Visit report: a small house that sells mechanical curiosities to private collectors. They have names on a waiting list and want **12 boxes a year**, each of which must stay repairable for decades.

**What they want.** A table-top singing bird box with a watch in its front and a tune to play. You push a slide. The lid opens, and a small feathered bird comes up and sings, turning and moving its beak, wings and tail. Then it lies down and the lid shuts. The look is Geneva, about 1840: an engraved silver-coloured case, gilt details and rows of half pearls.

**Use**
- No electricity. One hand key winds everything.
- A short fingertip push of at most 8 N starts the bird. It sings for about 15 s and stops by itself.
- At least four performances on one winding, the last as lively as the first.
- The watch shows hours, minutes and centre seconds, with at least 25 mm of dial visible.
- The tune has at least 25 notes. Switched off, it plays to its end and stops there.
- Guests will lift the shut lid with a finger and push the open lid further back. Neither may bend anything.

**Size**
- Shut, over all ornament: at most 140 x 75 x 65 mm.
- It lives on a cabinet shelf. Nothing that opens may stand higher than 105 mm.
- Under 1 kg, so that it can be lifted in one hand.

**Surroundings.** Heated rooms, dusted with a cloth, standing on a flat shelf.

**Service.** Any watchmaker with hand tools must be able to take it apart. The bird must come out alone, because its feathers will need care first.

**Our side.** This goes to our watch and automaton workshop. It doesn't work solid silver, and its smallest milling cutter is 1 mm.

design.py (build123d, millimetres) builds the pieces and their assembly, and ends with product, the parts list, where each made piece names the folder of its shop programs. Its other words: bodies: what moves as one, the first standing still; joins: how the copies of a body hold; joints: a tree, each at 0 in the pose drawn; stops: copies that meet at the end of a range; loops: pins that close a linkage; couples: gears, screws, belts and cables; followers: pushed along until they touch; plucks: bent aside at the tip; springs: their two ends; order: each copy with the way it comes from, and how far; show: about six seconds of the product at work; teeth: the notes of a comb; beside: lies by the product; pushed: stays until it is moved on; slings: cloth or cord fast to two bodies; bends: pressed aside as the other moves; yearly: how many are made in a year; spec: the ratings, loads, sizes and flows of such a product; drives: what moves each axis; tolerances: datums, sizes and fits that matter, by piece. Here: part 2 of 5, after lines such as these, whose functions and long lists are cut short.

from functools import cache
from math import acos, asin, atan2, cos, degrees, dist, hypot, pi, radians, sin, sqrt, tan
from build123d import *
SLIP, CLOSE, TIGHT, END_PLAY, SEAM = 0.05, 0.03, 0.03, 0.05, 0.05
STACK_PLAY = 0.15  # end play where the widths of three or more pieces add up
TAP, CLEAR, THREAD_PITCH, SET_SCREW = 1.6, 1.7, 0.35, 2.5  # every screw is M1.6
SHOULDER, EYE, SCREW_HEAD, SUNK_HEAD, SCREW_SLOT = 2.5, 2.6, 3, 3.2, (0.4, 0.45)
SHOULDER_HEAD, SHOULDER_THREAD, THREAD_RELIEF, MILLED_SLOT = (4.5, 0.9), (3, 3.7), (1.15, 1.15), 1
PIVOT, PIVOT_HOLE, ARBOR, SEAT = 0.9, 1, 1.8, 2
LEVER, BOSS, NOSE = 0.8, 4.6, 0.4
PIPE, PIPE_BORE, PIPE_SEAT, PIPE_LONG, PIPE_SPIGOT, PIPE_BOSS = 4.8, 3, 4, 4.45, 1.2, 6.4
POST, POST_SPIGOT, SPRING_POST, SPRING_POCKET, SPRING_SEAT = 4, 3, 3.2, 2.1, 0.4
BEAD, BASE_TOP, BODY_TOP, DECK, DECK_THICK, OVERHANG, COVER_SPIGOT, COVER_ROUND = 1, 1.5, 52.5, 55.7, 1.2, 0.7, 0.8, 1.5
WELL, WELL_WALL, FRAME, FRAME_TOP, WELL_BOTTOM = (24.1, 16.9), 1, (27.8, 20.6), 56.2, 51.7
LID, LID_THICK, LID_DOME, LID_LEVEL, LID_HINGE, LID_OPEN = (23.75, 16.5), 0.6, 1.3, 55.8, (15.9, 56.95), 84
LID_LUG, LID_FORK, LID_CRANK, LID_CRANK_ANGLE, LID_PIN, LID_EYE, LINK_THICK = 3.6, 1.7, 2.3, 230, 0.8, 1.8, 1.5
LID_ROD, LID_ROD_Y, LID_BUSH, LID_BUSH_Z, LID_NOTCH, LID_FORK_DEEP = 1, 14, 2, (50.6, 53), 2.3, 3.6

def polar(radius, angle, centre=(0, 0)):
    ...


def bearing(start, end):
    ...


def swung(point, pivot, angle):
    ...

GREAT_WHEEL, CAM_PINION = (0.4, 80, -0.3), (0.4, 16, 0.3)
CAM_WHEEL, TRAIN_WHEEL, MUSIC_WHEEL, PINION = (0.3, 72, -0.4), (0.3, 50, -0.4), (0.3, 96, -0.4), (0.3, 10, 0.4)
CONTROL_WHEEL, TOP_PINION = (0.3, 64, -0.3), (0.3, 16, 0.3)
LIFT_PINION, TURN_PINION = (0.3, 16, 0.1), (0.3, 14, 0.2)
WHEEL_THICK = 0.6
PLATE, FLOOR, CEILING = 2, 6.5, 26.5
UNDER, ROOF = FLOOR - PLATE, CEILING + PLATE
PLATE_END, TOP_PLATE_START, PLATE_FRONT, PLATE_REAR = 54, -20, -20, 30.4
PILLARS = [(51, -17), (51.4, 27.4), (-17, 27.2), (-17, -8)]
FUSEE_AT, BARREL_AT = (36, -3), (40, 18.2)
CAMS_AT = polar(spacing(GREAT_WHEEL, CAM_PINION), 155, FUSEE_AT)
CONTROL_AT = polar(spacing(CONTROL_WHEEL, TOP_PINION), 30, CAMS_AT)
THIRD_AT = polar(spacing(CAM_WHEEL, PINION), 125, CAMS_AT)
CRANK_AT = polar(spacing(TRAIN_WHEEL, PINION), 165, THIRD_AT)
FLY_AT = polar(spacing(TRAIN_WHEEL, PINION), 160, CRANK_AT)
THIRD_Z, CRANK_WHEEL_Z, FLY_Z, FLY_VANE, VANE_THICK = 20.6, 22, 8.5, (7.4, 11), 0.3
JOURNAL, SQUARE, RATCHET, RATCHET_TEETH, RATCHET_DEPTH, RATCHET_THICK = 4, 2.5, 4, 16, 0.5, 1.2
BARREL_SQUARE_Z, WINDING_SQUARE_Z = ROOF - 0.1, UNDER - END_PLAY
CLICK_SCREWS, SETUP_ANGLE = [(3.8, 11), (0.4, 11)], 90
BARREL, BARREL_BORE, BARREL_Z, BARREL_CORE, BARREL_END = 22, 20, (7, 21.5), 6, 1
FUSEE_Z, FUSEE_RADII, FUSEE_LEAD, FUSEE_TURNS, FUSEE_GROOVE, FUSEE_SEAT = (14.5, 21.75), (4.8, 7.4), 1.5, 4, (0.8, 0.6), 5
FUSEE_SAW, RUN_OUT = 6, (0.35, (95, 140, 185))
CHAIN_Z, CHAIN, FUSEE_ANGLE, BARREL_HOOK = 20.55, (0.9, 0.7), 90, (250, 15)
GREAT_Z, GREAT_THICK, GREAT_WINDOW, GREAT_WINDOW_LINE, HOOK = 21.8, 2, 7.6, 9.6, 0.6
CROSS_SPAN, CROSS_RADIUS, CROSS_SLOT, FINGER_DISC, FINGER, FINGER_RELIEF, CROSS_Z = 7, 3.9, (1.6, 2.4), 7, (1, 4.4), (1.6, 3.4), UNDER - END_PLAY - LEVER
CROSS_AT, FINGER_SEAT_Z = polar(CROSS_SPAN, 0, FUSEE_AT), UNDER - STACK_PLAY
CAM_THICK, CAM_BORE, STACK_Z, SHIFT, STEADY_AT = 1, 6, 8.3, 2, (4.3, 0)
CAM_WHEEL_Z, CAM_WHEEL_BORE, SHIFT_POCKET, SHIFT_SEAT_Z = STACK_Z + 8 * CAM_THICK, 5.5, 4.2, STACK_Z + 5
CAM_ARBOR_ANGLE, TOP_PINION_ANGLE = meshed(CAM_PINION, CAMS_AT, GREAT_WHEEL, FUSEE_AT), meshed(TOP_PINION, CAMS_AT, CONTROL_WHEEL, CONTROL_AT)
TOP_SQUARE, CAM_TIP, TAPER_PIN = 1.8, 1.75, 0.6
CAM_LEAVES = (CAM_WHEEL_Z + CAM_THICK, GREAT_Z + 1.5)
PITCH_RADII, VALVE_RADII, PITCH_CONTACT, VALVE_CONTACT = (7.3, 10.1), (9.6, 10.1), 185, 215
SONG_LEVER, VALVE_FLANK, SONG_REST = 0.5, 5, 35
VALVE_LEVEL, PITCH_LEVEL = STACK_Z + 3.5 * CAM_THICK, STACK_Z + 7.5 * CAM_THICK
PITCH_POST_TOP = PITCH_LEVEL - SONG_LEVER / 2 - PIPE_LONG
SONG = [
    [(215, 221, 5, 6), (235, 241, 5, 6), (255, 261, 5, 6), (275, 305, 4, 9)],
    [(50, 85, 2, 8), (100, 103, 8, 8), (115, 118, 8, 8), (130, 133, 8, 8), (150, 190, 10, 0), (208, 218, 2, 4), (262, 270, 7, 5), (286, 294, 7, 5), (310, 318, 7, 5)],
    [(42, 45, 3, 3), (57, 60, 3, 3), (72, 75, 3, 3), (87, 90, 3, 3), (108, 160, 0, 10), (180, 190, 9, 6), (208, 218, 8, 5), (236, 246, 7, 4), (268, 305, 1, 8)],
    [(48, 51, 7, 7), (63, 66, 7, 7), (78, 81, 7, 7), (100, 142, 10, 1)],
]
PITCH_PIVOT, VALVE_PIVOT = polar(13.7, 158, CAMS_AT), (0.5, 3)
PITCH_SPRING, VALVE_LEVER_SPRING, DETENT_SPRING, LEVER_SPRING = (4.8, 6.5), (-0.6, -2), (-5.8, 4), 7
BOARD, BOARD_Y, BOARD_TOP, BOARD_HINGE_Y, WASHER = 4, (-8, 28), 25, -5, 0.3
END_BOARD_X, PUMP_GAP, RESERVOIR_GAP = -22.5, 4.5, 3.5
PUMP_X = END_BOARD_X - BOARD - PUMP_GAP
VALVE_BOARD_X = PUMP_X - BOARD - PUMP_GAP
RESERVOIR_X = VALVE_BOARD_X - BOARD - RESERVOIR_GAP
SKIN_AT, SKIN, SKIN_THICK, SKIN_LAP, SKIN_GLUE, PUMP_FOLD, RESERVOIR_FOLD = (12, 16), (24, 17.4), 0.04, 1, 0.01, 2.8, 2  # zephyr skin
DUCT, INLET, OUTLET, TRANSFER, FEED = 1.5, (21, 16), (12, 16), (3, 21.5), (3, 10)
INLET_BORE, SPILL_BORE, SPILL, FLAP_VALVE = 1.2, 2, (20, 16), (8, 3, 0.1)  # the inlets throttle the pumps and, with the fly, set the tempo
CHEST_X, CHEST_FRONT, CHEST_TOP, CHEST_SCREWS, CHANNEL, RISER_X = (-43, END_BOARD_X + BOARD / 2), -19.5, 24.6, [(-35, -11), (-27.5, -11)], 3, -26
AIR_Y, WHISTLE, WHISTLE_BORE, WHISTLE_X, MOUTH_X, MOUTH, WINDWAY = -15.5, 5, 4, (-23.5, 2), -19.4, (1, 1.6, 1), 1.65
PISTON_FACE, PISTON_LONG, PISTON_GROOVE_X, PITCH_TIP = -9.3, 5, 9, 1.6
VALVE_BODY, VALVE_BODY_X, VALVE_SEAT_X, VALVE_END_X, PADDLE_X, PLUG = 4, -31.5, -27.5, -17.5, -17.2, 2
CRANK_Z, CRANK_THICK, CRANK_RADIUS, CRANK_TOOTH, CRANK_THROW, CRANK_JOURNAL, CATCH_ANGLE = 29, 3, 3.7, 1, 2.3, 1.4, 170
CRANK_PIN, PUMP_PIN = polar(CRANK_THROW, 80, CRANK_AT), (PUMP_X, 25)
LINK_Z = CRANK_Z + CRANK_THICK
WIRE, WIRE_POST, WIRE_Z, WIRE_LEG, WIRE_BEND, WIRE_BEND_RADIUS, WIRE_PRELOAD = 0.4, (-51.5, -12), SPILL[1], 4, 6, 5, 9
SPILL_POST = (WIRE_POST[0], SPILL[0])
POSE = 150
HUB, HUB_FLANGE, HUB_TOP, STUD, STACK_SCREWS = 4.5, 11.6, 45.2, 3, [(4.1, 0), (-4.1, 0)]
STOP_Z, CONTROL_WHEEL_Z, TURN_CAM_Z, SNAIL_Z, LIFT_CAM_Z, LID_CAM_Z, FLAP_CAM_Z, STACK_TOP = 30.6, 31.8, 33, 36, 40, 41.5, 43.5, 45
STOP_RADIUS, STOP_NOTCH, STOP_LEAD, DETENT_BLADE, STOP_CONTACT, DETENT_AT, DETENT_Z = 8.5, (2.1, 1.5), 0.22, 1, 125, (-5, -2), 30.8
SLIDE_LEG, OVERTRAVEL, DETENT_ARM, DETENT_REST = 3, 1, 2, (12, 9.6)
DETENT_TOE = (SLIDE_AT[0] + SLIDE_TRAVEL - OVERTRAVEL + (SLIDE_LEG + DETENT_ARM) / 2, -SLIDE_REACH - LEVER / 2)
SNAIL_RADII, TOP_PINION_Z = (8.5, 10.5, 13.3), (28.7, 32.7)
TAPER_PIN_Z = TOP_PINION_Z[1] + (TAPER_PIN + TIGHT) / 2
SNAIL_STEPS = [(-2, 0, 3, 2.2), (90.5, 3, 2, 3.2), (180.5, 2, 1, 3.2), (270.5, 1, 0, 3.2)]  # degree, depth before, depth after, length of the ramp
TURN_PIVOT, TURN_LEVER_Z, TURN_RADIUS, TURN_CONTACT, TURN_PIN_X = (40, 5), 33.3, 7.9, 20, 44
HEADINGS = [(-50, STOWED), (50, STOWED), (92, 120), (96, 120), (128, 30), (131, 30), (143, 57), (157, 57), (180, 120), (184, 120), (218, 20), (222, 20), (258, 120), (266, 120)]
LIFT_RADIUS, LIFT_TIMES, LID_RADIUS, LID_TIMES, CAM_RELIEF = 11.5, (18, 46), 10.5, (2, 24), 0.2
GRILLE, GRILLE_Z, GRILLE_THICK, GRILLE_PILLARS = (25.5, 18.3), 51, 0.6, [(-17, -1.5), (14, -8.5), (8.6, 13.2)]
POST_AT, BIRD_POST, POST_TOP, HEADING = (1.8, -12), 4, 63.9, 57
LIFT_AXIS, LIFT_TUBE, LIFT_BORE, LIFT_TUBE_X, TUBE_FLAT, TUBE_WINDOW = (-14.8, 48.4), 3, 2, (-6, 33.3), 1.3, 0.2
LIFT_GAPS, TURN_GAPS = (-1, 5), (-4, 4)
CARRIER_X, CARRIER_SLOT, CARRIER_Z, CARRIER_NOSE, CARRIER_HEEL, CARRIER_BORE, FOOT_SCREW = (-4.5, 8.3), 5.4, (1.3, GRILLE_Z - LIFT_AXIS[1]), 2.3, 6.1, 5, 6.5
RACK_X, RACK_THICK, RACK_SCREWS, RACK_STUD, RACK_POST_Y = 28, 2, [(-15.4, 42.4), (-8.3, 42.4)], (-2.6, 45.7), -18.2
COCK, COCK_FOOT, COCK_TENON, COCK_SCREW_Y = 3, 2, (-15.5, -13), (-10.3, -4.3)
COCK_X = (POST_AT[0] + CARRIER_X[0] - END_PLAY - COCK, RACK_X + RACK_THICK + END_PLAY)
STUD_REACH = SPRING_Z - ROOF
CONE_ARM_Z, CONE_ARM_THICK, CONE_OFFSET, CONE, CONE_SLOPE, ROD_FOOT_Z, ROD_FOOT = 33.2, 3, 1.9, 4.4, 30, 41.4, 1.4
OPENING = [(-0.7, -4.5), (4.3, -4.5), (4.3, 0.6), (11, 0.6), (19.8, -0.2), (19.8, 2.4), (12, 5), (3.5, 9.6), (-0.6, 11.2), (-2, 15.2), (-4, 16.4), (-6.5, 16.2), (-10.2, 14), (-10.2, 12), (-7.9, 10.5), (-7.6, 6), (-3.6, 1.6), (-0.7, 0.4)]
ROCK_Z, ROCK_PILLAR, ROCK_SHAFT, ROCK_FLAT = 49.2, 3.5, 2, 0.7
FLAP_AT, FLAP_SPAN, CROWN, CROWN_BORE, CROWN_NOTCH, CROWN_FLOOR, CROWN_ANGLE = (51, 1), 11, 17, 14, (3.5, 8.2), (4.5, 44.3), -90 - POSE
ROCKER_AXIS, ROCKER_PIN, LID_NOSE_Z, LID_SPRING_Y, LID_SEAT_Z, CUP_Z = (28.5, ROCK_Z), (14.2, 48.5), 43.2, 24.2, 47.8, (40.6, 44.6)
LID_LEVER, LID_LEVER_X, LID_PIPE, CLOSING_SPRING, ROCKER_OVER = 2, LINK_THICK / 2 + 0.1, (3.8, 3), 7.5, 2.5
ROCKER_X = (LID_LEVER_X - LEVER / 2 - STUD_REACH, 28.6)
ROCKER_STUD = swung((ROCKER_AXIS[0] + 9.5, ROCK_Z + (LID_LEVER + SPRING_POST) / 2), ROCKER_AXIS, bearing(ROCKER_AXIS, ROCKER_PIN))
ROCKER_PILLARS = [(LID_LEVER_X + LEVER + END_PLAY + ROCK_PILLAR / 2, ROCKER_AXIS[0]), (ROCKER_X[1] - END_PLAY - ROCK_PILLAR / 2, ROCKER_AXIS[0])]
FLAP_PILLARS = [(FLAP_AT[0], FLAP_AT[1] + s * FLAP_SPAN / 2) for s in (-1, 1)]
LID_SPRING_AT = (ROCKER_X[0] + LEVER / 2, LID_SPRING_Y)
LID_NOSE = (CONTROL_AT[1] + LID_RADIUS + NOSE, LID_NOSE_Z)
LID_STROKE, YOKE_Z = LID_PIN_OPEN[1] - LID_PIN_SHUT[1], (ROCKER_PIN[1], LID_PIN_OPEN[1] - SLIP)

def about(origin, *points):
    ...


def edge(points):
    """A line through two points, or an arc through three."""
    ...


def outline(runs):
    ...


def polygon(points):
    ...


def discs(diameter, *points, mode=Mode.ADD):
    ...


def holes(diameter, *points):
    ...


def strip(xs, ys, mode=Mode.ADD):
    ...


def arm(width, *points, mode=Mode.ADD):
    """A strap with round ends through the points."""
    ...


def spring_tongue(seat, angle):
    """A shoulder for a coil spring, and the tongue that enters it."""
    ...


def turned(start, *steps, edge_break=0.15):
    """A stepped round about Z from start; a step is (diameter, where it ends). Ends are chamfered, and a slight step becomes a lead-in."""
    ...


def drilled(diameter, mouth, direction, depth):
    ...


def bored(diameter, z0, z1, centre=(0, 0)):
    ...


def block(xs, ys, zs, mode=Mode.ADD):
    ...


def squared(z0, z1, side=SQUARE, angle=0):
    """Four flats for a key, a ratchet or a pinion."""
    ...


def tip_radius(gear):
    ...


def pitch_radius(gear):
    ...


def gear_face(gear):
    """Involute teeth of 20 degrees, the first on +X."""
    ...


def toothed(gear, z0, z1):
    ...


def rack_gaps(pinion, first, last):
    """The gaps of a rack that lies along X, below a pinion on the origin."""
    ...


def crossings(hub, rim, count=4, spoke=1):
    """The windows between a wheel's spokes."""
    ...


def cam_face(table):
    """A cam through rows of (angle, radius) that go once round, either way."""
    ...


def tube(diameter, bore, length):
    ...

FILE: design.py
def flatted_hole(diameter, flat):
    """A hole for a shaft whose flat looks toward +Y."""
    add(Face(Wire.make_circle((diameter + SEAM) / 2)) - Pos(0, flat + SEAM / 2 + 2) * Face.make_rect(9, 4), mode=Mode.SUBTRACT)


def make_rocker_shaft():
    length = ROCKER_X[1] + LEVER - ROCKER_X[0]
    with BuildPart() as shaft:
        turned(0, (ROCK_SHAFT, length), edge_break=0)
        for z in (0, length - LEVER):
            block((-2, 2), (ROCK_FLAT, 2), (z, z + LEVER), Mode.SUBTRACT)
    return shaft.part


def make_rocker_arm():
    stud, seat = about(ROCKER_AXIS, ROCKER_STUD, (LID_SPRING_Y, LID_SEAT_Z))
    with BuildPart() as lever:
        with BuildSketch():
            discs(3.8, (0, 0), stud)
            arm(2.4, (0, 0), (seat[0] - 2.2, 0), stud)
            spring_tongue(seat, -90)
            flatted_hole(ROCK_SHAFT, ROCK_FLAT)
            holes(SEAT, stud)
        extrude(amount=LEVER)
    return lever.part


def make_rocker_finger():
    (nose,) = about(ROCKER_AXIS, LID_NOSE)
    knee = polar(2.6, 25, nose)
    with BuildPart() as finger:
        with BuildSketch():
            discs(3.8)
            arm(2.4, (0, 0), knee)
            arm(2 * NOSE, knee, nose)
            flatted_hole(ROCK_SHAFT, ROCK_FLAT)
        extrude(amount=LEVER)
    return finger.part


def make_rock_pillar():
    with BuildPart() as pillar:
        turned(CEILING, (SEAT - SEAM, ROOF), (ROCK_PILLAR, ROCK_Z + 2))
        drilled(ROCK_SHAFT + 0.1, (-2, 0, ROCK_Z), (1, 0, 0), 4)
    return pillar.part


def make_spring_cup():
    with BuildPart() as cup:
        turned(CEILING, (SEAT - SEAM, ROOF), (SPRING_POST + 0.2, CUP_Z[1]))
        bored(SPRING_POCKET + 0.1, *CUP_Z)
    return cup.part


def piercings():
    """A lattice of sound holes over the floor of the well, clear of its edges and screws: (on the grille, on the flap)."""
    flap, rows = polygon(OPENING), ([], [])
    for i in range(-9, 10):
        for j in range(-7, 8):
            x, y = 2.4 * i, 2 * j
            free = hypot(x / (WELL[0] - 1.5), y / (WELL[1] - 1.5)) < 1 and min(dist((x, y), p) for p in (*GRILLE_PILLARS, (0, 14))) > 3.2
            if (i + j) % 2 and free and not (-7 < x - POST_AT[0] < (7 if y > -7 else 11) and y < 3) and flap.outer_wire().distance_to((x, y, 0)) > 1.6:
                rows[flap.is_inside((x, y, 0))].append((x, y))
    return rows


def pierced(points):
    with Locations(*points):
        RegularPolygon(0.9, 4, mode=Mode.SUBTRACT)


def make_grille():
    heel = LIFT_AXIS[0] + CARRIER_HEEL
    with BuildPart() as grille:
        with BuildSketch():
            Ellipse(*GRILLE)
            add(polygon(OPENING), mode=Mode.SUBTRACT)
            strip((OPENING[0][0], OPENING[1][0]), (-9, 0), Mode.SUBTRACT)
            strip((OPENING[0][0], POST_AT[0] + CARRIER_X[1] + 0.5), (-20, heel + 0.2), Mode.SUBTRACT)
            strip((POST_AT[0] + CARRIER_X[0] - 0.5, POST_AT[0]), (-20, heel - 0.9), Mode.SUBTRACT)  # the carrier's heel stops under this edge
            holes(LID_BUSH + SEAM, (0, LID_ROD_Y))
            strip((-LINK_THICK / 2 - SEAM, LINK_THICK / 2 + SEAM), (LID_HINGE[0] - LID_EYE / 2 - 0.2, LID_HINGE[0] + LID_EYE / 2 + SEAM), Mode.SUBTRACT)
            holes(CLEAR, *GRILLE_PILLARS)
            pierced(piercings()[0])
        extrude(amount=GRILLE_THICK)
    return grille.part


def make_flap():
    with BuildPart() as flap:
        with BuildSketch():
            add(polygon(OPENING))
            offset(amount=-0.25, kind=Kind.INTERSECTION)
            pierced(piercings()[1])
        extrude(amount=GRILLE_THICK)
    return flap.part


def make_flap_arm():
    half = (FLAP_SPAN - ROCK_PILLAR) / 2 - END_PLAY
    with BuildPart() as lever:
        with BuildSketch():
            add(polygon([(1.2, -half), (1.2, half), (-2, half), (-12, 1.3), (-44, 1.3), (-44, -1.3), (-12, -1.3), (-2, -half)]))
        extrude(amount=LEVER)
    return lever.part


def make_flap_arbor():
    return tube(ROCK_SHAFT, 0, FLAP_SPAN + ROCK_PILLAR)


# ---------------------------------------------------------------- Frame of the bird movement


def post_behind(seat):
    """Where the post stands whose spring pushes this seat toward +X."""
    return (seat[0] - LEVER_SPRING - SPRING_SEAT, seat[1])


RACK_POST = (RACK_X - STUD_REACH, RACK_POST_Y)
COCK_SCREWS = [(x + COCK / 2, y) for x, y in zip(COCK_X, COCK_SCREW_Y)]
SETUP_SCREWS = [polar(hypot(*p), SETUP_ANGLE - bearing((0, 0), p), BARREL_AT) for p in CLICK_SCREWS]


def plate_outline(start):
    with Locations(((start + PLATE_END) / 2, (PLATE_FRONT + PLATE_REAR) / 2)):
        RectangleRounded(PLATE_END - start, PLATE_REAR - PLATE_FRONT, 3.2)


def make_bottom_plate():
    with BuildPart() as plate:
        with BuildSketch():
            plate_outline(-PLATE_END)
            with Locations((-34, 12)):
                RectangleRounded(28, 24, 4, mode=Mode.SUBTRACT)
            arm(10, (-9, -11), (23, -11), mode=Mode.SUBTRACT)
            arm(12, (22, 20), (28, 20), mode=Mode.SUBTRACT)
            arm(6, (35, -13.5), (43, -13.5), mode=Mode.SUBTRACT)
            arm(7, (41, 7.5), (47.5, 7.5), mode=Mode.SUBTRACT)
            arm(8, (-12.5, 6), (-12.5, 16), mode=Mode.SUBTRACT)
            holes(JOURNAL, FUSEE_AT, BARREL_AT)
            holes(POST_SPIGOT, *PILLARS, PITCH_PIVOT)
            holes(SEAT, CAMS_AT, VALVE_PIVOT, post_behind(PITCH_SPRING), post_behind(VALVE_LEVER_SPRING), WIRE_POST, SPILL_POST, CROSS_AT)
            holes(PIVOT_HOLE, THIRD_AT, CRANK_AT, FLY_AT)
            holes(TAP, *CHEST_SCREWS)
            holes(CLEAR, (PUMP_X, BOARD_HINGE_Y), (RESERVOIR_X, BOARD_HINGE_Y))
        extrude(amount=PLATE)
    return plate.part


def make_top_plate():
    with BuildPart() as plate:
        with BuildSketch():
            plate_outline(TOP_PLATE_START)
            arm(9, (4, -11.5), (6, -11.5), mode=Mode.SUBTRACT)
            arm(8, (21, -12.5), (23.5, -10), (23.5, -3), mode=Mode.SUBTRACT)
            arm(9, (39.5, -12.5), (43, -11), mode=Mode.SUBTRACT)
            arm(7, (-9, 12), (-13.5, 12), mode=Mode.SUBTRACT)
            arm(8, (12, 23), (27, 21), mode=Mode.SUBTRACT)
            holes(JOURNAL, BARREL_AT)
            holes(POST_SPIGOT, *PILLARS, *GRILLE_PILLARS, CONTROL_AT, DETENT_AT, TURN_PIVOT)
            holes(2.5, FUSEE_AT, CAMS_AT, VALVE_PIVOT)
            holes(SEAT, *ROCKER_PILLARS, *FLAP_PILLARS, LID_SPRING_AT, RACK_POST, DETENT_REST, post_behind(DETENT_SPRING))
            holes(CRANK_JOURNAL + 0.1, CRANK_AT)
            holes(PIVOT_HOLE, THIRD_AT, FLY_AT)
            holes(TAP, *COCK_SCREWS, *SETUP_SCREWS)
            for x in COCK_X:
                strip((x - 0.08, x + COCK + 0.08), (COCK_TENON[0] - 0.08, COCK_TENON[1] + 0.08), Mode.SUBTRACT)
        extrude(amount=PLATE)
    return plate.part


def make_pillar():
    """Its lower spigot passes through the bottom plate and is the movement's foot."""
    with BuildPart() as pillar:
        turned(BASE_TOP, (POST_SPIGOT - SEAM, FLOOR), (4.4, CEILING), (POST_SPIGOT - SLIP, ROOF - 0.2))
        bored(TAP, BASE_TOP, BASE_TOP + 3.5)
        bored(TAP, ROOF - 3.8, ROOF)
    return pillar.part


def tapped_post(height, plate=PLATE, diameter=POST):
    with BuildPart() as post:
        turned(-plate, (POST_SPIGOT - SEAM, 0), (diameter, height))
        bored(TAP, height - 3.6 if height > 6 else -plate, height)
    return post.part


def make_grille_pillar():
    return tapped_post(GRILLE_Z - ROOF, diameter=3.6)


def make_pitch_post():
    return tapped_post(PITCH_POST_TOP - FLOOR, diameter=PIPE)


def make_detent_post():
    return tapped_post(DETENT_Z - END_PLAY - ROOF)


def make_detent_rest():
    """It carries the detent's long arm at the height of the stop cam."""
    with BuildPart() as rest:
        turned(CEILING, (SEAT - SEAM, ROOF), (3, DETENT_Z - END_PLAY))
    return rest.part


def make_turn_post():
    top = TURN_LEVER_Z + PIPE_SPIGOT + END_PLAY
    with BuildPart() as post:
        turned(CEILING, (POST_SPIGOT - SEAM, ROOF), (PIPE, TURN_LEVER_Z - PIPE_LONG), (PIPE_BORE - CLOSE, top))
        bored(TAP, top - 3.8, top)
    return post.part


def make_lever_pipe():
    """A long bearing that keeps a lever level; the lever lies on its shoulder, at z = 0."""
    with BuildPart() as pipe:
        turned(-PIPE_LONG, (PIPE, 0), (PIPE_SEAT - SEAM, PIPE_SPIGOT), edge_break=0.1)
        bored(PIPE_BORE, -PIPE_LONG, PIPE_SPIGOT)
    return pipe.part


def spring_post(height):
    """A post with a pocket toward +X for the end of a coil spring."""
    with BuildPart() as post:
        turned(-PLATE, (SEAT - SEAM, 0), (SPRING_POST, height + 2))
        drilled(SPRING_POCKET, (SPRING_SEAT, 0, height), (1, 0, 0), 2)
    return post.part


def make_rack_post():
    """It also carries the pin that keeps the long lift spring straight."""
    height = RACK_STUD[1] - ROOF
    with BuildPart() as post:
        add(spring_post(height))
        drilled(1 + SEAM, (-SPRING_POST / 2, 0, height), (1, 0, 0), SPRING_POST)
    return post.part


def make_tall_spring_post():
    return spring_post(PITCH_LEVEL - FLOOR)


def make_valve_spring_post():
    return spring_post(VALVE_LEVEL - FLOOR)


def make_short_spring_post():
    return spring_post(STUD_REACH)


# ---------------------------------------------------------------- Barrel, fusee and train


def make_barrel():
    (low, high), (hook_angle, hook_z) = BARREL_Z, BARREL_HOOK
    with BuildPart() as barrel:
        turned(low, (BARREL, high))
        bored(BARREL_BORE, low, high - BARREL_END)
        bored(BARREL_BORE + 0.6, low, low + BARREL_END)
        bored(5, low, high)
        drilled(1.3, (BARREL / 2 + 1, 0, (low + high) / 2), (-1, 0, 0), 3)
        drilled(HOOK, (*polar(BARREL / 2, hook_angle), hook_z), (*polar(-1, hook_angle), 0), 2)
    return barrel.part


def make_barrel_lid():
    with BuildPart() as lid:
        turned(0, (BARREL_BORE + 0.6 + TIGHT, BARREL_END))
        bored(5, 0, BARREL_END)
    return lid.part


def make_barrel_arbor():
    """The key sets the spring up, and lets it down, on the square under the bottom plate."""
    low, high = BARREL_Z
    top, inside = ROOF + RATCHET_THICK - 0.05, BARREL_END + END_PLAY
    with BuildPart() as arbor:
        turned(BASE_TOP + 0.3, (JOURNAL - SLIP, FLOOR), (5 - SLIP, low + inside), (BARREL_CORE, high - inside), (5 - SLIP, CEILING), (JOURNAL - SLIP, top))
        squared(BASE_TOP, WINDING_SQUARE_Z)
        squared(BARREL_SQUARE_Z, top)
        bored(TAP, top - 3.6, top)
        drilled(1.3, (-BARREL_CORE / 2, 0, (low + high) / 2), (1, 0, 0), 1.5)
    return arbor.part


def mainspring(bore, thick, wide, halves, stud):
    """A coiled strip with a riveted stud at each end: one hooks into the arbor, the other into the barrel's wall."""
    first, last = (BARREL_CORE + thick) / 2 + 0.02, (bore - thick) / 2 - 0.02
    reach = [(-1) ** (k + 1) * (first + (last - first) * k / halves) for k in range(halves + 1)]
    sides = []
    for grow in (thick / 2, -thick / 2):
        xs = [x + grow * (-1) ** (k + 1) for k, x in enumerate(reach)]
        sides.append([((a, 0), ((a + b) / 2, (a - b) / 2), (b, 0)) for a, b in zip(xs, xs[1:])])
    with BuildPart() as spring:
        extrude(outline([*sides[0], (sides[0][-1][2], sides[1][-1][2]), *sides[1][::-1], (sides[1][0][0], sides[0][0][0])]), wide / 2, both=True)
        for x, way in ((reach[0], 1), (reach[-1], 1)):
            add(Solid.make_cylinder(stud / 2, 0.9, Plane((x - thick / 2, 0, 0), z_dir=(way, 0, 0))))
    return spring.part


def ratchet_wheel(thick):
    """Its steep faces look anticlockwise."""
    step = 360 / RATCHET_TEETH
    with BuildPart() as ratchet:
        with BuildSketch():
            add(polygon([polar(r, k * step) for k in range(RATCHET_TEETH) for r in (RATCHET, RATCHET - RATCHET_DEPTH)]))
            Rectangle(SQUARE + 0.06, SQUARE + 0.06, mode=Mode.SUBTRACT)
        extrude(amount=thick)
    return ratchet.part


def make_ratchet():
    return ratchet_wheel(RATCHET_THICK)


def spring_click(screws, thick):
    """A click that is its own spring, drawn about the ratchet's centre."""
    inner, root = RATCHET - RATCHET_DEPTH + 0.04, screws[0][1] - 1.3
    with BuildPart() as click:
        with BuildSketch():
            add(polygon([(inner, 0.02), (inner + 0.85, 0.02), (inner + 0.85, root), (inner + 0.35, root), (inner + 0.35, 1.6)]))
            arm(3.6, *screws)
            holes(CLEAR, *screws)
        extrude(amount=thick)
    return click.part


def make_click():
    return spring_click(CLICK_SCREWS, RATCHET_THICK)


def make_fusee():
    """The chain's groove climbs the cone and ends in a level turn under the great wheel. It is driven on with its hook opposite the stop finger."""
    (low, high), (small, large), (wide, deep) = FUSEE_Z, FUSEE_RADII, FUSEE_GROOVE
    level, slope = low + FUSEE_TURNS * FUSEE_LEAD, (large - small) / (FUSEE_TURNS * FUSEE_LEAD)
    with BuildPart() as fusee:
        revolve(Plane.XZ * polygon([(0, low), (small, low), (large, level), (large - deep, level), (large - deep, level + wide), (large, level + wide), (large, high), (0, high)]), Axis.Z)
        for k in range(-2, 2 * FUSEE_TURNS):
            z, root = low + k * FUSEE_LEAD / 2, small - deep + slope * k * FUSEE_LEAD / 2 + 0.02
            path = Edge.make_helix(FUSEE_LEAD, FUSEE_LEAD / 2, root, (0, 0, z), angle=degrees(atan2(slope, 1)))
            blade = Plane.XZ * polygon([(root, z), (root + 2, z), (root + 2, z + wide), (root, z + wide)])
            add(Rot(0, 0, 180 * k) * Solid.sweep(blade, Wire(path), is_frenet=True), mode=Mode.SUBTRACT)
        with BuildSketch(Plane.XY.offset(level - RUN_OUT[0])):  # the land ends before it thins to a feather
            SlotArc(edge([polar(large - deep + 0.01 + FUSEE_SAW / 2, a) for a in RUN_OUT[1]]), FUSEE_SAW)
        extrude(amount=2 * RUN_OUT[0], mode=Mode.SUBTRACT)
        drilled(HOOK, (-large, 0, level + wide / 2), (1, 0, 0), deep + 1.5)
        bored(FUSEE_SEAT, low, high)
    return fusee.part


def make_fusee_arbor():
    """Its shoulders run between the two plates. The stop finger seats at the end of the key's square, clear of the bottom plate."""
    wheel_top = GREAT_Z + GREAT_THICK
    with BuildPart() as arbor:
        turned(0.4, (JOURNAL - SLIP, FLOOR + END_PLAY), (5.8, FUSEE_Z[0]), (FUSEE_SEAT + TIGHT, FUSEE_Z[1]), (JOURNAL - SLIP, CEILING - STACK_PLAY), (2.5 - SLIP, ROOF - 0.1))
        squared(0, FINGER_SEAT_Z)
        squared(wheel_top, CEILING)
    return arbor.part


def make_stop_finger():
    """Each turn it moves the cross on by one arm; at both ends its shoulder butts on the cross's full arm."""
    (wide, reach), (relief, relief_x) = FINGER, FINGER_RELIEF
    with BuildPart() as finger:
        with BuildSketch():
            discs(FINGER_DISC)
            holes(relief, *((relief_x, side * (wide + relief - 0.02) / 2) for side in (-1, 1)))
            arm(wide, (0, 0), (reach - wide / 2, 0))
            Rectangle(SQUARE + 0.06, SQUARE + 0.06, mode=Mode.SUBTRACT)
        extrude(amount=LEVER)
    return finger.part


def make_maltese_cross():
    wide, root = CROSS_SLOT
    with BuildPart() as cross:
        with BuildSketch():
            discs(2 * CROSS_RADIUS)
            for k in range(5):
                arm(wide, polar(root + wide / 2, 72 * k), polar(CROSS_SPAN, 72 * k), mode=Mode.SUBTRACT)
            holes(FINGER_DISC + 0.2, *(polar(CROSS_SPAN, 36 + 72 * k) for k in range(1, 5)))
            holes(EYE)
        extrude(amount=LEVER)
    return cross.part


def make_cross_stud():
    head, high = SHOULDER_HEAD
    with BuildPart() as stud:
        turned(CROSS_Z - END_PLAY - high, (head, CROSS_Z - END_PLAY), (SHOULDER, UNDER), (SEAT - SEAM, FLOOR))
    return stud.part


def make_great_wheel():
    with BuildPart() as wheel:
        with BuildSketch():
            add(gear_face(GREAT_WHEEL))
            holes(JOURNAL)
            holes(GREAT_WINDOW, *(polar(GREAT_WINDOW_LINE, 60 * k - 20) for k in range(5)))
            holes(TAP, *((x, -y) for x, y in CLICK_SCREWS))
        extrude(amount=GREAT_THICK)
    return wheel.part


def make_chain():
    thick, wide = CHAIN
    radii = FUSEE_RADII[1] - FUSEE_GROOVE[1] + 0.04, BARREL / 2 + 0.02
    side = bearing(FUSEE_AT, BARREL_AT) + degrees(acos((sum(radii) + thick) / dist(FUSEE_AT, BARREL_AT)))
    wheels = list(zip(radii, about(FUSEE_AT, FUSEE_AT, BARREL_AT), (side, side + 180)))
    with BuildPart() as chain:
        with BuildSketch():
            arm(thick - 0.04, *(polar(r + thick / 2, angle, centre) for r, centre, angle in wheels))
            for r, centre, _ in wheels:
                discs(2 * (r + thick), centre)
                holes(2 * r, centre)
        extrude(amount=wide)
    return chain.part


def make_train_wheel():
    with BuildPart() as wheel:
        with BuildSketch():
            add(gear_face(TRAIN_WHEEL))
            crossings(2.4, 6)
            holes(SEAT)
        extrude(amount=WHEEL_THICK)
    return wheel.part


def pinion_arbor(low, high, leaves, wheel=None, top=None):
    """A pinion of ten cut on its arbor, between plates at low and high, with a seat on which a wheel is soldered against the leaves."""
    steps = [(PIVOT, low + END_PLAY)]
    if wheel is not None:
        steps += [(ARBOR, wheel), (SEAT - SEAM, wheel + WHEEL_THICK)]
    with BuildPart() as arbor:
        turned(low - 1.4, *steps, (ARBOR, high - END_PLAY), top or (PIVOT, high + 1.4))
        toothed(PINION, *leaves)
    return arbor.part


LEAVES = {"third": (CAM_WHEEL_Z - 0.2, THIRD_Z), "crank": (THIRD_Z - 0.4, CRANK_WHEEL_Z), "fly": (CRANK_WHEEL_Z - 0.5, CRANK_WHEEL_Z + 1.1),
          "music second": (22.9, 24.1), "music third": (22.2, 24.3), "music fourth": (24, 25.1), "music fifth": (23.8, 26), "music fly": (22.9, 24.1)}


def make_third_pinion():
    return pinion_arbor(FLOOR, CEILING, LEAVES["third"], THIRD_Z)


def make_crank_pinion():
    return pinion_arbor(FLOOR, CEILING, LEAVES["crank"], CRANK_WHEEL_Z, (CRANK_JOURNAL, LINK_Z - 0.2))


def make_fly_pinion():
    return pinion_arbor(FLOOR, CEILING, LEAVES["fly"])


def vane(reach, height):
    with BuildPart() as blade:
        with BuildSketch():
            with Locations(((reach - 1) / 2, height / 2)):
                RectangleRounded(reach + 1, height, 0.8)
        extrude(amount=VANE_THICK)
    return blade.part


def make_fly_vane():
    return vane(*FLY_VANE)


def make_crank():
    """It works the bellows, and its tooth is what the detent catches."""
    face, back = CATCH_ANGLE - 0.5, CATCH_ANGLE - 40
    with BuildPart() as crank:
        with BuildSketch():
            discs(2 * CRANK_RADIUS)
            add(polygon([(0, 0), polar(CRANK_RADIUS - 0.1, back), polar(CRANK_RADIUS + CRANK_TOOTH, face - 12), polar(CRANK_RADIUS + CRANK_TOOTH, face)]))
            holes(CRANK_JOURNAL + SLIP)
            holes(TAP, *about(CRANK_AT, CRANK_PIN))
        extrude(amount=CRANK_THICK)
        drilled(TAP, (-1.5, 0, CRANK_THICK / 2), (1, 0, 0), 6)
    return crank.part


def make_pump_link():
    ends = about(CRANK_PIN, CRANK_PIN, PUMP_PIN)
    with BuildPart() as link:
        with BuildSketch():
            arm(2, *ends)
            discs(BOSS, *ends)
            holes(EYE, *ends)
        extrude(amount=LEVER)
    return link.part


# ---------------------------------------------------------------- Song cams and their levers


def make_cam_arbor():
    """The whole arbor shifts endwise; its round top rides on the snail. The top pinion sits on its square, under a taper pin."""
    with BuildPart() as arbor:
        turned(BASE_TOP + 0.3, (SEAT - SLIP, SHIFT_SEAT_Z + 0.2), (2.5 + TIGHT, GREAT_Z), (2.5 - SLIP, TOP_PINION_Z[1] - 0.1), (CAM_TIP, SNAIL_Z), edge_break=0)
        fillet(arbor.edges().sort_by(Axis.Z)[-1], 0.8)
        chamfer(arbor.edges().sort_by(Axis.Z)[0], 0.15)
        toothed(CAM_PINION, *CAM_LEAVES)
        squared(*TOP_PINION_Z, TOP_SQUARE, TOP_PINION_ANGLE - CAM_ARBOR_ANGLE)
        drilled(TAPER_PIN, (-1, 0, TAPER_PIN_Z), (1, 0, 0), 2)
    return arbor.part

def make_cam_hub():
    """The cam wheel is driven on to its knurled end and clamps the cams under the arbor's pinion. The steady pin, fast at both ends, sets them in time."""
    with BuildPart() as hub:
        turned(STACK_Z - 1.5, (11.4, STACK_Z), (CAM_BORE - SLIP, CAM_WHEEL_Z - 0.2), (CAM_WHEEL_BORE + TIGHT, CAM_WHEEL_Z + CAM_THICK - END_PLAY), edge_break=0.1)
        bored(2.5, FLOOR, CEILING)
        bored(SHIFT_POCKET, FLOOR, SHIFT_SEAT_Z)
        bored(1 + SEAM, FLOOR, STACK_Z, STEADY_AT)
    return hub.part


def stack_disc(face, bore=CAM_BORE):
    with BuildPart() as disc:
        with BuildSketch():
            add(face)
            holes(bore)
            holes(1 + SLIP, STEADY_AT)
        extrude(amount=CAM_THICK)
    return disc.part


def make_cam_wheel():
    return stack_disc(gear_face(CAM_WHEEL), CAM_WHEEL_BORE)


def song_cam(table, contact):
    return stack_disc(cam_face([(contact + 4 * POSE - degree, radius) for degree, radius in table]))


def valve_cam(phrase):
    shut, full = VALVE_RADII
    return song_cam([row for a, b, *_ in SONG[phrase] for row in ((a - VALVE_FLANK, shut), (a, full), (b, full), (b + VALVE_FLANK - 1, shut))], VALVE_CONTACT)


def pitch_cam(phrase):
    """Between phrases all four have the middle radius, so that the lever slides from one to the next."""
    low, high = PITCH_RADII
    rows = [(SONG_REST, 5), (360 - SONG_REST, 5), *(row for a, b, p, q in SONG[phrase] for row in ((a, p), (b, q)))]
    if phrase == POSE // 90:
        rows += [(4 * POSE % 360 + breath, 5) for breath in (-8, 8)]
    return song_cam([(degree, low + (high - low) * pitch / 10) for degree, pitch in sorted(rows)], PITCH_CONTACT)


def make_valve_cam_a():
    return valve_cam(0)


def make_valve_cam_b():
    return valve_cam(1)


def make_valve_cam_c():
    return valve_cam(2)


def make_valve_cam_d():
    return valve_cam(3)


def make_pitch_cam_a():
    return pitch_cam(0)


def make_pitch_cam_b():
    return pitch_cam(1)


def make_pitch_cam_c():
    return pitch_cam(2)


def make_pitch_cam_d():
    return pitch_cam(3)


PITCH_TIP_AT = (PISTON_GROOVE_X, AIR_Y + 1.6)
CONE_AT = (POST_AT[0] + CONE_OFFSET, POST_AT[1])


def make_pitch_lever():
    nose, tip, seat = about(PITCH_PIVOT, polar(sum(PITCH_RADII) / 2 + NOSE, PITCH_CONTACT, CAMS_AT), PITCH_TIP_AT, PITCH_SPRING)
    wrist = (tip[0], tip[1] + 3.6)
    with BuildPart() as lever:
        with BuildSketch():
            discs(PIPE_BOSS - 0.6)
            arm(1.6, (0, 0), (0, -13), wrist)
            arm(0.6, wrist, tip)
            discs(PITCH_TIP, tip)
            arm(2 * NOSE, (0, nose[1] - 0.3), nose)
            spring_tongue(seat, 180)
            holes(PIPE_SEAT)
        extrude(amount=SONG_LEVER)
    return lever.part


def make_valve_lever():
    nose, knee = (polar(VALVE_RADII[0] + r, VALVE_CONTACT, CAMS_AT) for r in (NOSE, 3))
    nose, knee, seat, elbow, end = about(VALVE_PIVOT, nose, knee, VALVE_LEVER_SPRING, (-8, AIR_Y), (PADDLE_X, AIR_Y))
    with BuildPart() as lever:
        with BuildSketch():
            discs(5)
            arm(1.8, knee, (0, 0), (0, -9), elbow)
            strip((end[0] + SONG_LEVER, elbow[0]), (end[1] - 0.9, end[1] + 0.9))
            strip((end[0], elbow[0]), (end[1] - 0.5, end[1] + 0.5))
            arm(2 * NOSE, knee, nose)
            spring_tongue(seat, 180)
            holes(2.5)
        extrude(amount=SONG_LEVER)
    return lever.part


def make_paddle():
    with BuildPart() as paddle:
        with BuildSketch():
            discs(4.6, (0, -1.3))
            Rectangle(1 + SEAM, SONG_LEVER + SEAM, mode=Mode.SUBTRACT)
        extrude(amount=SONG_LEVER)
    return paddle.part


def make_valve_arbor():
    with BuildPart() as arbor:
        turned(UNDER, (SEAT - SLIP, FLOOR + END_PLAY), (2.5 - SEAM, VALVE_LEVEL + SONG_LEVER / 2),
               (3.2, CEILING - END_PLAY), (2.5 - SLIP, CONE_ARM_Z), (SEAT - CLOSE, CONE_ARM_Z + CONE_ARM_THICK + 0.2))
    return arbor.part


def make_cone_arm():
    """It is turned on its arbor until the cone just meets the bird's rod, and a set screw holds it there."""
    (end,) = about(VALVE_PIVOT, CONE_AT)
    with BuildPart() as lever:
        with BuildSketch():
            arm(2, (0, 0), end)
            discs(6.8)
            discs(4, end)
            holes(SEAT, (0, 0), end)
        extrude(amount=CONE_ARM_THICK)
        drilled(TAP, (1.6, 0, CONE_ARM_THICK / 2), (-1, 0, 0), 6)
    return lever.part


def make_lifting_cone():
    """Each note swings this cone under the foot of the bird's rod."""
    slope = radians(CONE_SLOPE)
    apex = ROD_FOOT_Z - ROD_FOOT / 2 / cos(slope) + CONE_OFFSET * tan(slope)
    rim = apex - CONE / 2 * tan(slope)
    with BuildPart() as cone:
        turned(CONE_ARM_Z, (SEAT - SEAM, CONE_ARM_Z + CONE_ARM_THICK), (2.6, rim - 0.5), (CONE, rim), edge_break=0)
        add(Solid.make_cone(CONE / 2, 0.3, (CONE / 2 - 0.3) * tan(slope), Plane.XY.offset(rim)))
        chamfer(cone.edges().sort_by(Axis.Z)[0], 0.15)
    return cone.part


# ---------------------------------------------------------------- Bellows, valve and whistle


def fixed_board():
    block((-BOARD / 2, BOARD / 2), BOARD_Y, (FLOOR, BOARD_TOP))


def port(place, side, edge_y=None, bore=DUCT):
    """A hole through the board, or one from its side (+1 or -1) that a duct joins to the edge at edge_y."""
    drilled(bore, (side * BOARD / 2, *place), (-side, 0, 0), BOARD if edge_y is None else BOARD / 2 + 0.3)
    if edge_y is not None:
        drilled(DUCT + 0.3, (0, edge_y, place[1]), (0, place[0] - edge_y, 0), abs(place[0] - edge_y) + 1)


def make_end_board():
    with BuildPart() as board:
        fixed_board()
        port(INLET, 1, bore=INLET_BORE)
        port(TRANSFER, -1, BOARD_Y[0])
    return board.part


def make_valve_board():
    with BuildPart() as board:
        fixed_board()
        port(INLET, 1, BOARD_Y[1], INLET_BORE)
        port(OUTLET, 1)
        port(TRANSFER, -1, BOARD_Y[0])
        port(FEED, -1, BOARD_Y[0])
    return board.part


def swinging_board():
    block((-BOARD / 2, BOARD / 2), (BOARD_HINGE_Y - 2.4, BOARD_Y[1]), (FLOOR + WASHER, BOARD_TOP))
    bored(2.2, FLOOR, BOARD_TOP, (0, BOARD_HINGE_Y))


def make_pump_board():
    with BuildPart() as board:
        swinging_board()
        bored(SEAT, BOARD_TOP - 6.5, BOARD_TOP, (0, PUMP_PIN[1]))
    return board.part


def make_reservoir_board():
    with BuildPart() as board:
        swinging_board()
        port(SPILL, 1, bore=SPILL_BORE)
    return board.part


def make_pump_stud():
    with BuildPart() as stud:
        turned(BOARD_TOP - 6, (SEAT - SEAM, BOARD_TOP), (3.8, LINK_Z))
        bored(TAP, LINK_Z - 3.6, LINK_Z)
    return stud.part


def waisted(gap, fold, inset=0):
    """The form of a skin between two boards. Its sides fold in and its ends out, so its girth never changes and it only hinges."""
    long, high = (s - 2 * inset for s in SKIN)
    with BuildPart() as form:
        for z, depth in ((0, 0), (gap / 2, fold), (gap, 0)):
            with BuildSketch(Plane.XY.offset(z)):
                Rectangle(long + 2 * depth, high - 2 * depth)
        loft(ruled=True)
    return form.part


def skin(gap, fold):
    """Its leaves are lapped and glued at the corners, and a rim is glued to each board."""
    wall = SKIN_THICK * hypot(1, 2 * fold / gap)
    foot = Vector(SKIN[0] / 2 - wall, SKIN[1] / 2 - wall)
    knee = foot + (fold, -fold, gap / 2)
    with BuildPart() as band:
        with BuildSketch(Plane((foot + knee) / 2, foot - knee, (-gap / 2, 0, fold)).offset(SKIN_GLUE)):
            Trapezoid((knee - foot).length - 0.4, SKIN_LAP, 45, align=(Align.CENTER, Align.MIN))
        extrude(amount=SKIN_THICK)
        for plane in (Plane.XZ, Plane.YZ, Plane.XY.offset(gap / 2)):
            mirror(about=plane)
        add(waisted(gap, fold) - waisted(gap, fold, wall))
        with BuildSketch(Plane.XY, Plane.XY.offset(gap - SKIN_THICK)):
            Rectangle(*SKIN)
            Rectangle(*(s - 2 * SKIN_LAP for s in SKIN), mode=Mode.SUBTRACT)
        extrude(amount=SKIN_THICK)
    return band.part


def make_pump_skin():
    return skin(PUMP_GAP, PUMP_FOLD)


def make_reservoir_skin():
    return skin(RESERVOIR_GAP, RESERVOIR_FOLD)


def make_flap_valve():
    """Drawn about its port; only the far end is glued."""
    long, wide, thick = FLAP_VALVE
    with BuildPart() as valve:
        with BuildSketch():
            with Locations(((long - wide) / 2, 0)):
                RectangleRounded(long, wide, 0.6)
        extrude(amount=thick)
    return valve.part


def make_wire_post():
    with BuildPart() as post:
        turned(UNDER, (SEAT - SEAM, FLOOR), (3, WIRE_Z + 1.5))
        drilled(WIRE + SEAM, (0, -2, WIRE_Z), (0, 1, 0), 4)
    return post.part


WIRE_REACH = (RESERVOIR_X - BOARD / 2 - WIRE_POST[0] - WIRE / 2 - WIRE_BEND_RADIUS * (1 - cos(radians(WIRE_BEND)))) / sin(radians(WIRE_BEND))
WIRE_ARC = [polar(WIRE_BEND_RADIUS, 180 - WIRE_BEND * t, (WIRE_BEND_RADIUS, WIRE_LEG - 1.5)) for t in (0, 0.5, 1)]
WIRE_TIP = polar(WIRE_REACH, 90 - WIRE_BEND, WIRE_ARC[2])


def make_reservoir_spring():
    path = Wire([edge(run) for run in (((0, -1.5), WIRE_ARC[0]), WIRE_ARC, (WIRE_ARC[2], WIRE_TIP))])
    with BuildPart() as spring:
        with BuildSketch(Plane.XZ.offset(1.5)):
            discs(WIRE)
        sweep(path=path)
    return spring.part


def make_spill_pin():
    """It lifts the spill valve when the reservoir is full, so that the pumps run on between the notes."""
    return tube(WIRE, 0, RESERVOIR_X + BOARD / 2 - SPILL_POST[0] + 1.5)


def make_wind_chest():
    """The upper channel takes the right pump's air to the reservoir; the lower one feeds the valve, and a riser leads on to the whistle."""
    left, right = CHEST_X
    with BuildPart() as chest:
        block(CHEST_X, (CHEST_FRONT, BOARD_Y[0]), (FLOOR, CHEST_TOP))
        drilled(CHANNEL, (left, AIR_Y, TRANSFER[1]), (1, 0, 0), END_BOARD_X + 0.6 - left)
        drilled(CHANNEL, (left, AIR_Y, FEED[1]), (1, 0, 0), right - left)
        drilled(VALVE_BODY + SEAM, (right, AIR_Y, FEED[1]), (-1, 0, 0), right - VALVE_BODY_X)
        drilled(WHISTLE + SEAM, (right, AIR_Y, PITCH_LEVEL), (-1, 0, 0), right - WHISTLE_X[0])
        add(Solid.make_cone((WHISTLE + SEAM) / 2, 0, 1.5, Plane((WHISTLE_X[0], AIR_Y, PITCH_LEVEL), z_dir=(-1, 0, 0))), mode=Mode.SUBTRACT)
        drilled(2.5, (right, AIR_Y, PITCH_LEVEL), (-1, 0, 0), right - RISER_X + 1.5)
        bored(DUCT, FLOOR, PITCH_LEVEL, (RISER_X, AIR_Y))
        for x, z in ((END_BOARD_X, TRANSFER[1]), (VALVE_BOARD_X, TRANSFER[1]), (VALVE_BOARD_X, FEED[1])):
            drilled(DUCT + 0.3, (x, BOARD_Y[0], z), (0, -1, 0), BOARD_Y[0] - AIR_Y)
        for screw in CHEST_SCREWS:
            bored(1.9, FLOOR, BOARD_TOP, screw)
    return chest.part


def make_chest_plug():
    with BuildPart() as plug:
        turned(0, (CHANNEL - SEAM, PLUG))
    return plug.part


def make_valve_body():
    with BuildPart() as body:
        turned(VALVE_BODY_X, (VALVE_BODY, CHEST_X[1]))
        bored(2.8, VALVE_BODY_X, VALVE_SEAT_X)
        bored(1.9, VALVE_BODY_X, RISER_X + 1.5)
        bored(1.1, VALVE_BODY_X, CHEST_X[1])
        drilled(1.4, (0, 0, RISER_X), (0, 1, 0), 3)
    return body.part


def make_air_valve():
    with BuildPart() as valve:
        turned(VALVE_SEAT_X - 3, (1.2, VALVE_SEAT_X - 1), (2.3, VALVE_SEAT_X), (1, VALVE_END_X))
    return valve.part


def make_whistle():
    long, floor, lip = MOUTH
    with BuildPart() as whistle:
        turned(WHISTLE_X[0], (WHISTLE, WHISTLE_X[1]))
        bored(WHISTLE_BORE, *WHISTLE_X)
        mouth = polygon([(floor, MOUTH_X), (floor, MOUTH_X + long), (WHISTLE / 2 + 0.1, MOUTH_X + long + lip), (WHISTLE / 2 + 0.1, MOUTH_X)])
        extrude(Plane.YZ * mouth, WHISTLE, both=True, mode=Mode.SUBTRACT)
    return whistle.part


def make_whistle_plug():
    with BuildPart() as plug:
        turned(WHISTLE_X[0], (WHISTLE_BORE - SEAM, MOUTH_X), edge_break=0.05)
        block((-3, 3), (WINDWAY, 3), WHISTLE_X, Mode.SUBTRACT)
    return plug.part


def make_piston():
    near, far = (PISTON_GROOVE_X + s * (PITCH_TIP + 0.1) / 2 for s in (-1, 1))
    with BuildPart() as piston:
        turned(PISTON_FACE, (WHISTLE_BORE - SLIP, PISTON_FACE + PISTON_LONG), (1.8, near - 0.8), (5.9, near), (1, far), (5.9, far + 0.8))
    return piston.part


# ---------------------------------------------------------------- Control cams, detent and racks


def make_control_stud():
    """The screw that keeps the hub is tightened on the stud's end, clear of the hub."""
    with BuildPart() as stud:
        turned(CEILING, (STUD - SEAM, ROOF), (4.4, ROOF + 0.3), (STUD - CLOSE, HUB_TOP + END_PLAY))
        bored(TAP, HUB_TOP - 3.7, HUB_TOP + 1)
    return stud.part


def make_control_hub():
    with BuildPart() as hub:
        turned(ROOF + 0.3 + CLOSE, (HUB_FLANGE, STOP_Z), (HUB - SLIP, HUB_TOP))
        bored(STUD, ROOF, HUB_TOP)
        for screw in STACK_SCREWS:
            bored(TAP, ROOF, STOP_Z, screw)
    return hub.part


def control_disc(face, thick):
    with BuildPart() as disc:
        with BuildSketch():
            add(face)
            holes(HUB)
            holes(CLEAR, *STACK_SCREWS)
        extrude(amount=thick)
    return disc.part


def control_cam(table, contact, thick):
    return control_disc(cam_face([(contact + degree - POSE, radius) for degree, radius in table]), thick)


def dwell_cam(times, radius, rise):
    """High while the bird is at rest, low while it sings."""
    return [(-times[1], radius), (-times[0], radius + rise), (times[0], radius + rise), (times[1], radius)]


def make_control_wheel():
    return control_disc(gear_face(CONTROL_WHEEL), TURN_CAM_Z - CONTROL_WHEEL_Z)


def make_stop_cam():
    """The detent's blade falls into the notch during the crank's last turn; two degrees after the start the rim carries it again."""
    deep, wide = STOP_NOTCH
    with BuildSketch() as cam:
        discs(2 * STOP_RADIUS)
        with Locations(swung((STOP_RADIUS, wide / 2 - STOP_LEAD), (0, 0), STOP_CONTACT - POSE)):
            RectangleRounded(2 * deep, wide, 0.5, rotation=STOP_CONTACT - POSE, mode=Mode.SUBTRACT)
    return control_disc(cam.sketch, CONTROL_WHEEL_Z - STOP_Z)


TURN_NOSE, TURN_PIN = polar(TURN_RADIUS + NOSE, TURN_CONTACT, CONTROL_AT), (TURN_PIN_X, LIFT_AXIS[0])
LIFT_TRAVEL = pitch_radius(LIFT_PINION) * pi / 2


def turn_lever_angle(heading):
    x = TURN_PIN_X + pitch_radius(TURN_PINION) * radians(heading - HEADING)
    return -degrees(acos((x - TURN_PIVOT[0]) / dist(TURN_PIVOT, TURN_PIN))) - bearing(TURN_PIVOT, TURN_PIN)


def rocker_angle():
    """How far the lid lever turns to shut the lid."""
    reach, rise = dist(ROCKER_AXIS, ROCKER_PIN), ROCKER_PIN[1] - ROCK_Z
    return degrees(asin(rise / reach) - asin((rise - LID_STROKE) / reach))


def make_turn_cam():
    table = [(degree, dist(swung(TURN_NOSE, TURN_PIVOT, turn_lever_angle(heading)), CONTROL_AT) - NOSE) for degree, heading in HEADINGS]
    return control_cam(table, TURN_CONTACT, SNAIL_Z - TURN_CAM_Z)


def make_lift_cam():
    """It falls clear of the rack, so that the spring holds the carrier against its upright stop."""
    return control_cam(dwell_cam(LIFT_TIMES, LIFT_RADIUS - CAM_RELIEF, LIFT_TRAVEL + CAM_RELIEF), -90, LID_CAM_Z - LIFT_CAM_Z)


def make_lid_cam():
    """It turns the rocker on past the shut lid, which the closing spring then presses on its ledge; and it falls clear, so that the open lid is pressed on its heel."""
    rise = swung(LID_NOSE, ROCKER_AXIS, rocker_angle() + ROCKER_OVER)[0] - LID_NOSE[0]
    return control_cam(dwell_cam(LID_TIMES, LID_RADIUS - CAM_RELIEF, rise + CAM_RELIEF), 90, FLAP_CAM_Z - LID_CAM_Z)


def make_flap_cam():
    """A crown that holds the grille's flap up while the bird sings; its notch lets the flap drop out of the bird's way."""
    (low, high), (inner, floor) = CROWN_NOTCH, CROWN_FLOOR
    with BuildPart() as cam:
        turned(FLAP_CAM_Z, (CROWN, ROCK_Z), edge_break=0)
        bored(CROWN_BORE, STACK_TOP, ROCK_Z)
        bored(HUB, FLAP_CAM_Z, STACK_TOP)
        for screw in STACK_SCREWS:
            bored(CLEAR, FLAP_CAM_Z, STACK_TOP, swung(screw, (0, 0), -CROWN_ANGLE))
        notch = polygon([(-high, ROCK_Z), (-low, floor), (low, floor), (high, ROCK_Z)])
        extrude(Plane.YZ.offset(inner) * notch, CROWN, mode=Mode.SUBTRACT)
        extrude(Plane.YZ * (notch - Pos(0, STACK_TOP - 1) * Face.make_rect(CROWN, 2)), CROWN, mode=Mode.SUBTRACT)
    return cam.part


def snail_ramps():
    return [(bearing(CONTROL_AT, CAMS_AT) + degree - POSE, before, after, long / 2) for degree, before, after, long in SNAIL_STEPS]


def make_snail():
    """Four steps on its underside, joined by ramps, set the height of the song cams."""
    trough, ring, rim = SNAIL_RADII
    ramps = snail_ramps()
    with BuildPart() as snail:
        add(control_disc(Face(Wire.make_circle(rim)), LIFT_CAM_Z - SNAIL_Z))
        for (start, _, depth, half), (end, *_, next_half) in zip(ramps, ramps[1:]):
            first, last = ([swung((r, side), (0, 0), angle) for r in (ring - 1, 2 * rim)] for angle, side in ((start, half), (end, -next_half)))
            step = outline([first, (first[1], last[1]), last[::-1], (last[0], polar(ring - 1, (start + end) / 2), first[0])])
            extrude(step, depth, mode=Mode.SUBTRACT)
        for angle, before, after, half in ramps:
            ramp = Plane.YZ.offset(ring - 1) * polygon([(-half, -1), (half, -1), (half, after), (-half, before)])
            extrude(Rot(0, 0, angle) * ramp, rim, mode=Mode.SUBTRACT)
        with BuildSketch():
            discs(2 * ring)
            holes(2 * trough)
        extrude(amount=3 * CAM_THICK, mode=Mode.SUBTRACT)
    return snail.part


def bored_pinion(gear, thick, bore):
    with BuildPart() as pinion:
        toothed(gear, 0, thick)
        bored(bore, 0, thick)
    return pinion.part


def make_top_pinion():
    high, half = TOP_PINION_Z[1] - TOP_PINION_Z[0], (TOP_SQUARE + CLOSE) / 2
    with BuildPart() as pinion:
        toothed(TOP_PINION, 0, high)
        block((-half, half), (-half, half), (0, high), Mode.SUBTRACT)
    return pinion.part


def make_detent():
    """One arm rides on the stop cam, one catches the crank's tooth, and the third ends in the toe that the slide pushes."""
    (centre,) = about(DETENT_AT, CONTROL_AT)
    way = about(DETENT_AT, DETENT_AT, (-4.3, 8.2), DETENT_REST, polar(11.9, 160, CONTROL_AT), polar(11.9, STOP_CONTACT + 6, CONTROL_AT))
    face = about(DETENT_AT, *(polar(CRANK_RADIUS + CRANK_TOOTH + r, CATCH_ANGLE, CRANK_AT) for r in (0.3, 1.8)))
    seat, *toe = about(DETENT_AT, DETENT_SPRING, polar(1.2, -90, DETENT_TOE), polar(1.2, 90, DETENT_TOE))
    with BuildPart() as detent:
        with BuildSketch():
            discs(BOSS)
            arm(DETENT_ARM, *toe, *way)
            with Locations(Location(centre, STOP_CONTACT)):
                strip((STOP_RADIUS, 12.4), (0, DETENT_BLADE))
            add(polygon([*face, *(polar(10.5, CATCH_ANGLE + 90, p) for p in face[::-1])]))
            spring_tongue(seat, 180)
            holes(EYE)
        extrude(amount=LEVER)
    return detent.part


def make_turn_lever():
    nose, knee, pin = about(TURN_PIVOT, TURN_NOSE, polar(TURN_RADIUS + 3.8, TURN_CONTACT, CONTROL_AT), TURN_PIN)
    with BuildPart() as lever:
        with BuildSketch():
            discs(PIPE_BOSS)
            discs(BOSS, pin)
            arm(1.8, knee, (1.2, 5), (0, 0))
            arm(3, (0, 0), pin)
            arm(2 * NOSE, knee, nose)
            holes(PIPE_SEAT)
            holes(SEAT, pin)
        extrude(amount=PIPE_SPIGOT)
    return lever.part


def make_turn_pin():
    seat = TURN_LEVER_Z + PIPE_SPIGOT
    with BuildPart() as pin:
        turned(TURN_LEVER_Z, (SEAT - SEAM, seat), (POST, seat + 1), (2, LIFT_AXIS[1] + 1))
    return pin.part


def rack_slots():
    """The ends of the lift rack's two slots, about the lift axis; the front one is open."""
    return [((y - lead, z), (y + LIFT_TRAVEL + CAM_RELIEF, z)) for (y, z), lead in zip(about(LIFT_AXIS, *RACK_SCREWS), (2, CAM_RELIEF))]


def make_lift_rack():
    """Drawn about the lift axis. Its rear end rides on the lift cam, and a spring level with its teeth raises the bird."""
    tip, low, ear = CONTROL_AT[1] - LIFT_RADIUS, LIFT_CAM_Z + 0.25, RACK_STUD[1] + 2.2
    crest = LIFT_AXIS[1] - tip_radius(LIFT_PINION) + 2 * LIFT_PINION[0]
    bay = [(tip, low + 1), (tip - 1.2, low + 1), (tip - 1.2, FLAP_CAM_Z + 0.3), (tip, FLAP_CAM_Z + 1)]  # the lid cam passes here
    shape = [(-16.4, low), (tip, low), *bay, (tip, ear - 1), (tip - 1, ear), (RACK_STUD[0] - 1.5, ear), (-7, crest), (-16.4, crest)]
    with BuildPart() as rack:
        with BuildSketch():
            add(polygon(about(LIFT_AXIS, *shape)))
            add(rack_gaps(LIFT_PINION, *LIFT_GAPS), mode=Mode.SUBTRACT)
            for ends in rack_slots():
                arm(SHOULDER + SLIP, *ends, mode=Mode.SUBTRACT)
            holes(SEAT, *about(LIFT_AXIS, RACK_STUD))
        extrude(amount=RACK_THICK)
    return rack.part


def cock(screw_y, rear, tapped=()):
    """A bearing for the lift tube, drawn about it; a tenon locates it and one screw holds it."""
    (a, b), toe = COCK_TENON, screw_y + 1.9
    shape = [(-17, ROOF), (a, ROOF), (a, ROOF - 1.5), (b, ROOF - 1.5), (b, ROOF), (toe, ROOF), (toe, ROOF + COCK_FOOT), (rear, ROOF + COCK_FOOT), (rear, 45), (-13, 47.5), (-17, 48)]
    with BuildPart() as piece:
        with BuildSketch():
            add(polygon(about(LIFT_AXIS, *shape)))
            discs(4.8)
            holes(LIFT_TUBE + 0.1)
            if tapped:
                holes(TAP, *about(LIFT_AXIS, *tapped))
        extrude(amount=COCK)
        drilled(CLEAR, (screw_y - LIFT_AXIS[0], ROOF - LIFT_AXIS[1], COCK / 2), (0, 1, 0), COCK_FOOT)
    return piece.part


def make_left_cock():
    return cock(COCK_SCREW_Y[0], -12.4)


def make_right_cock():
    return cock(COCK_SCREW_Y[1], -6.3, RACK_SCREWS)
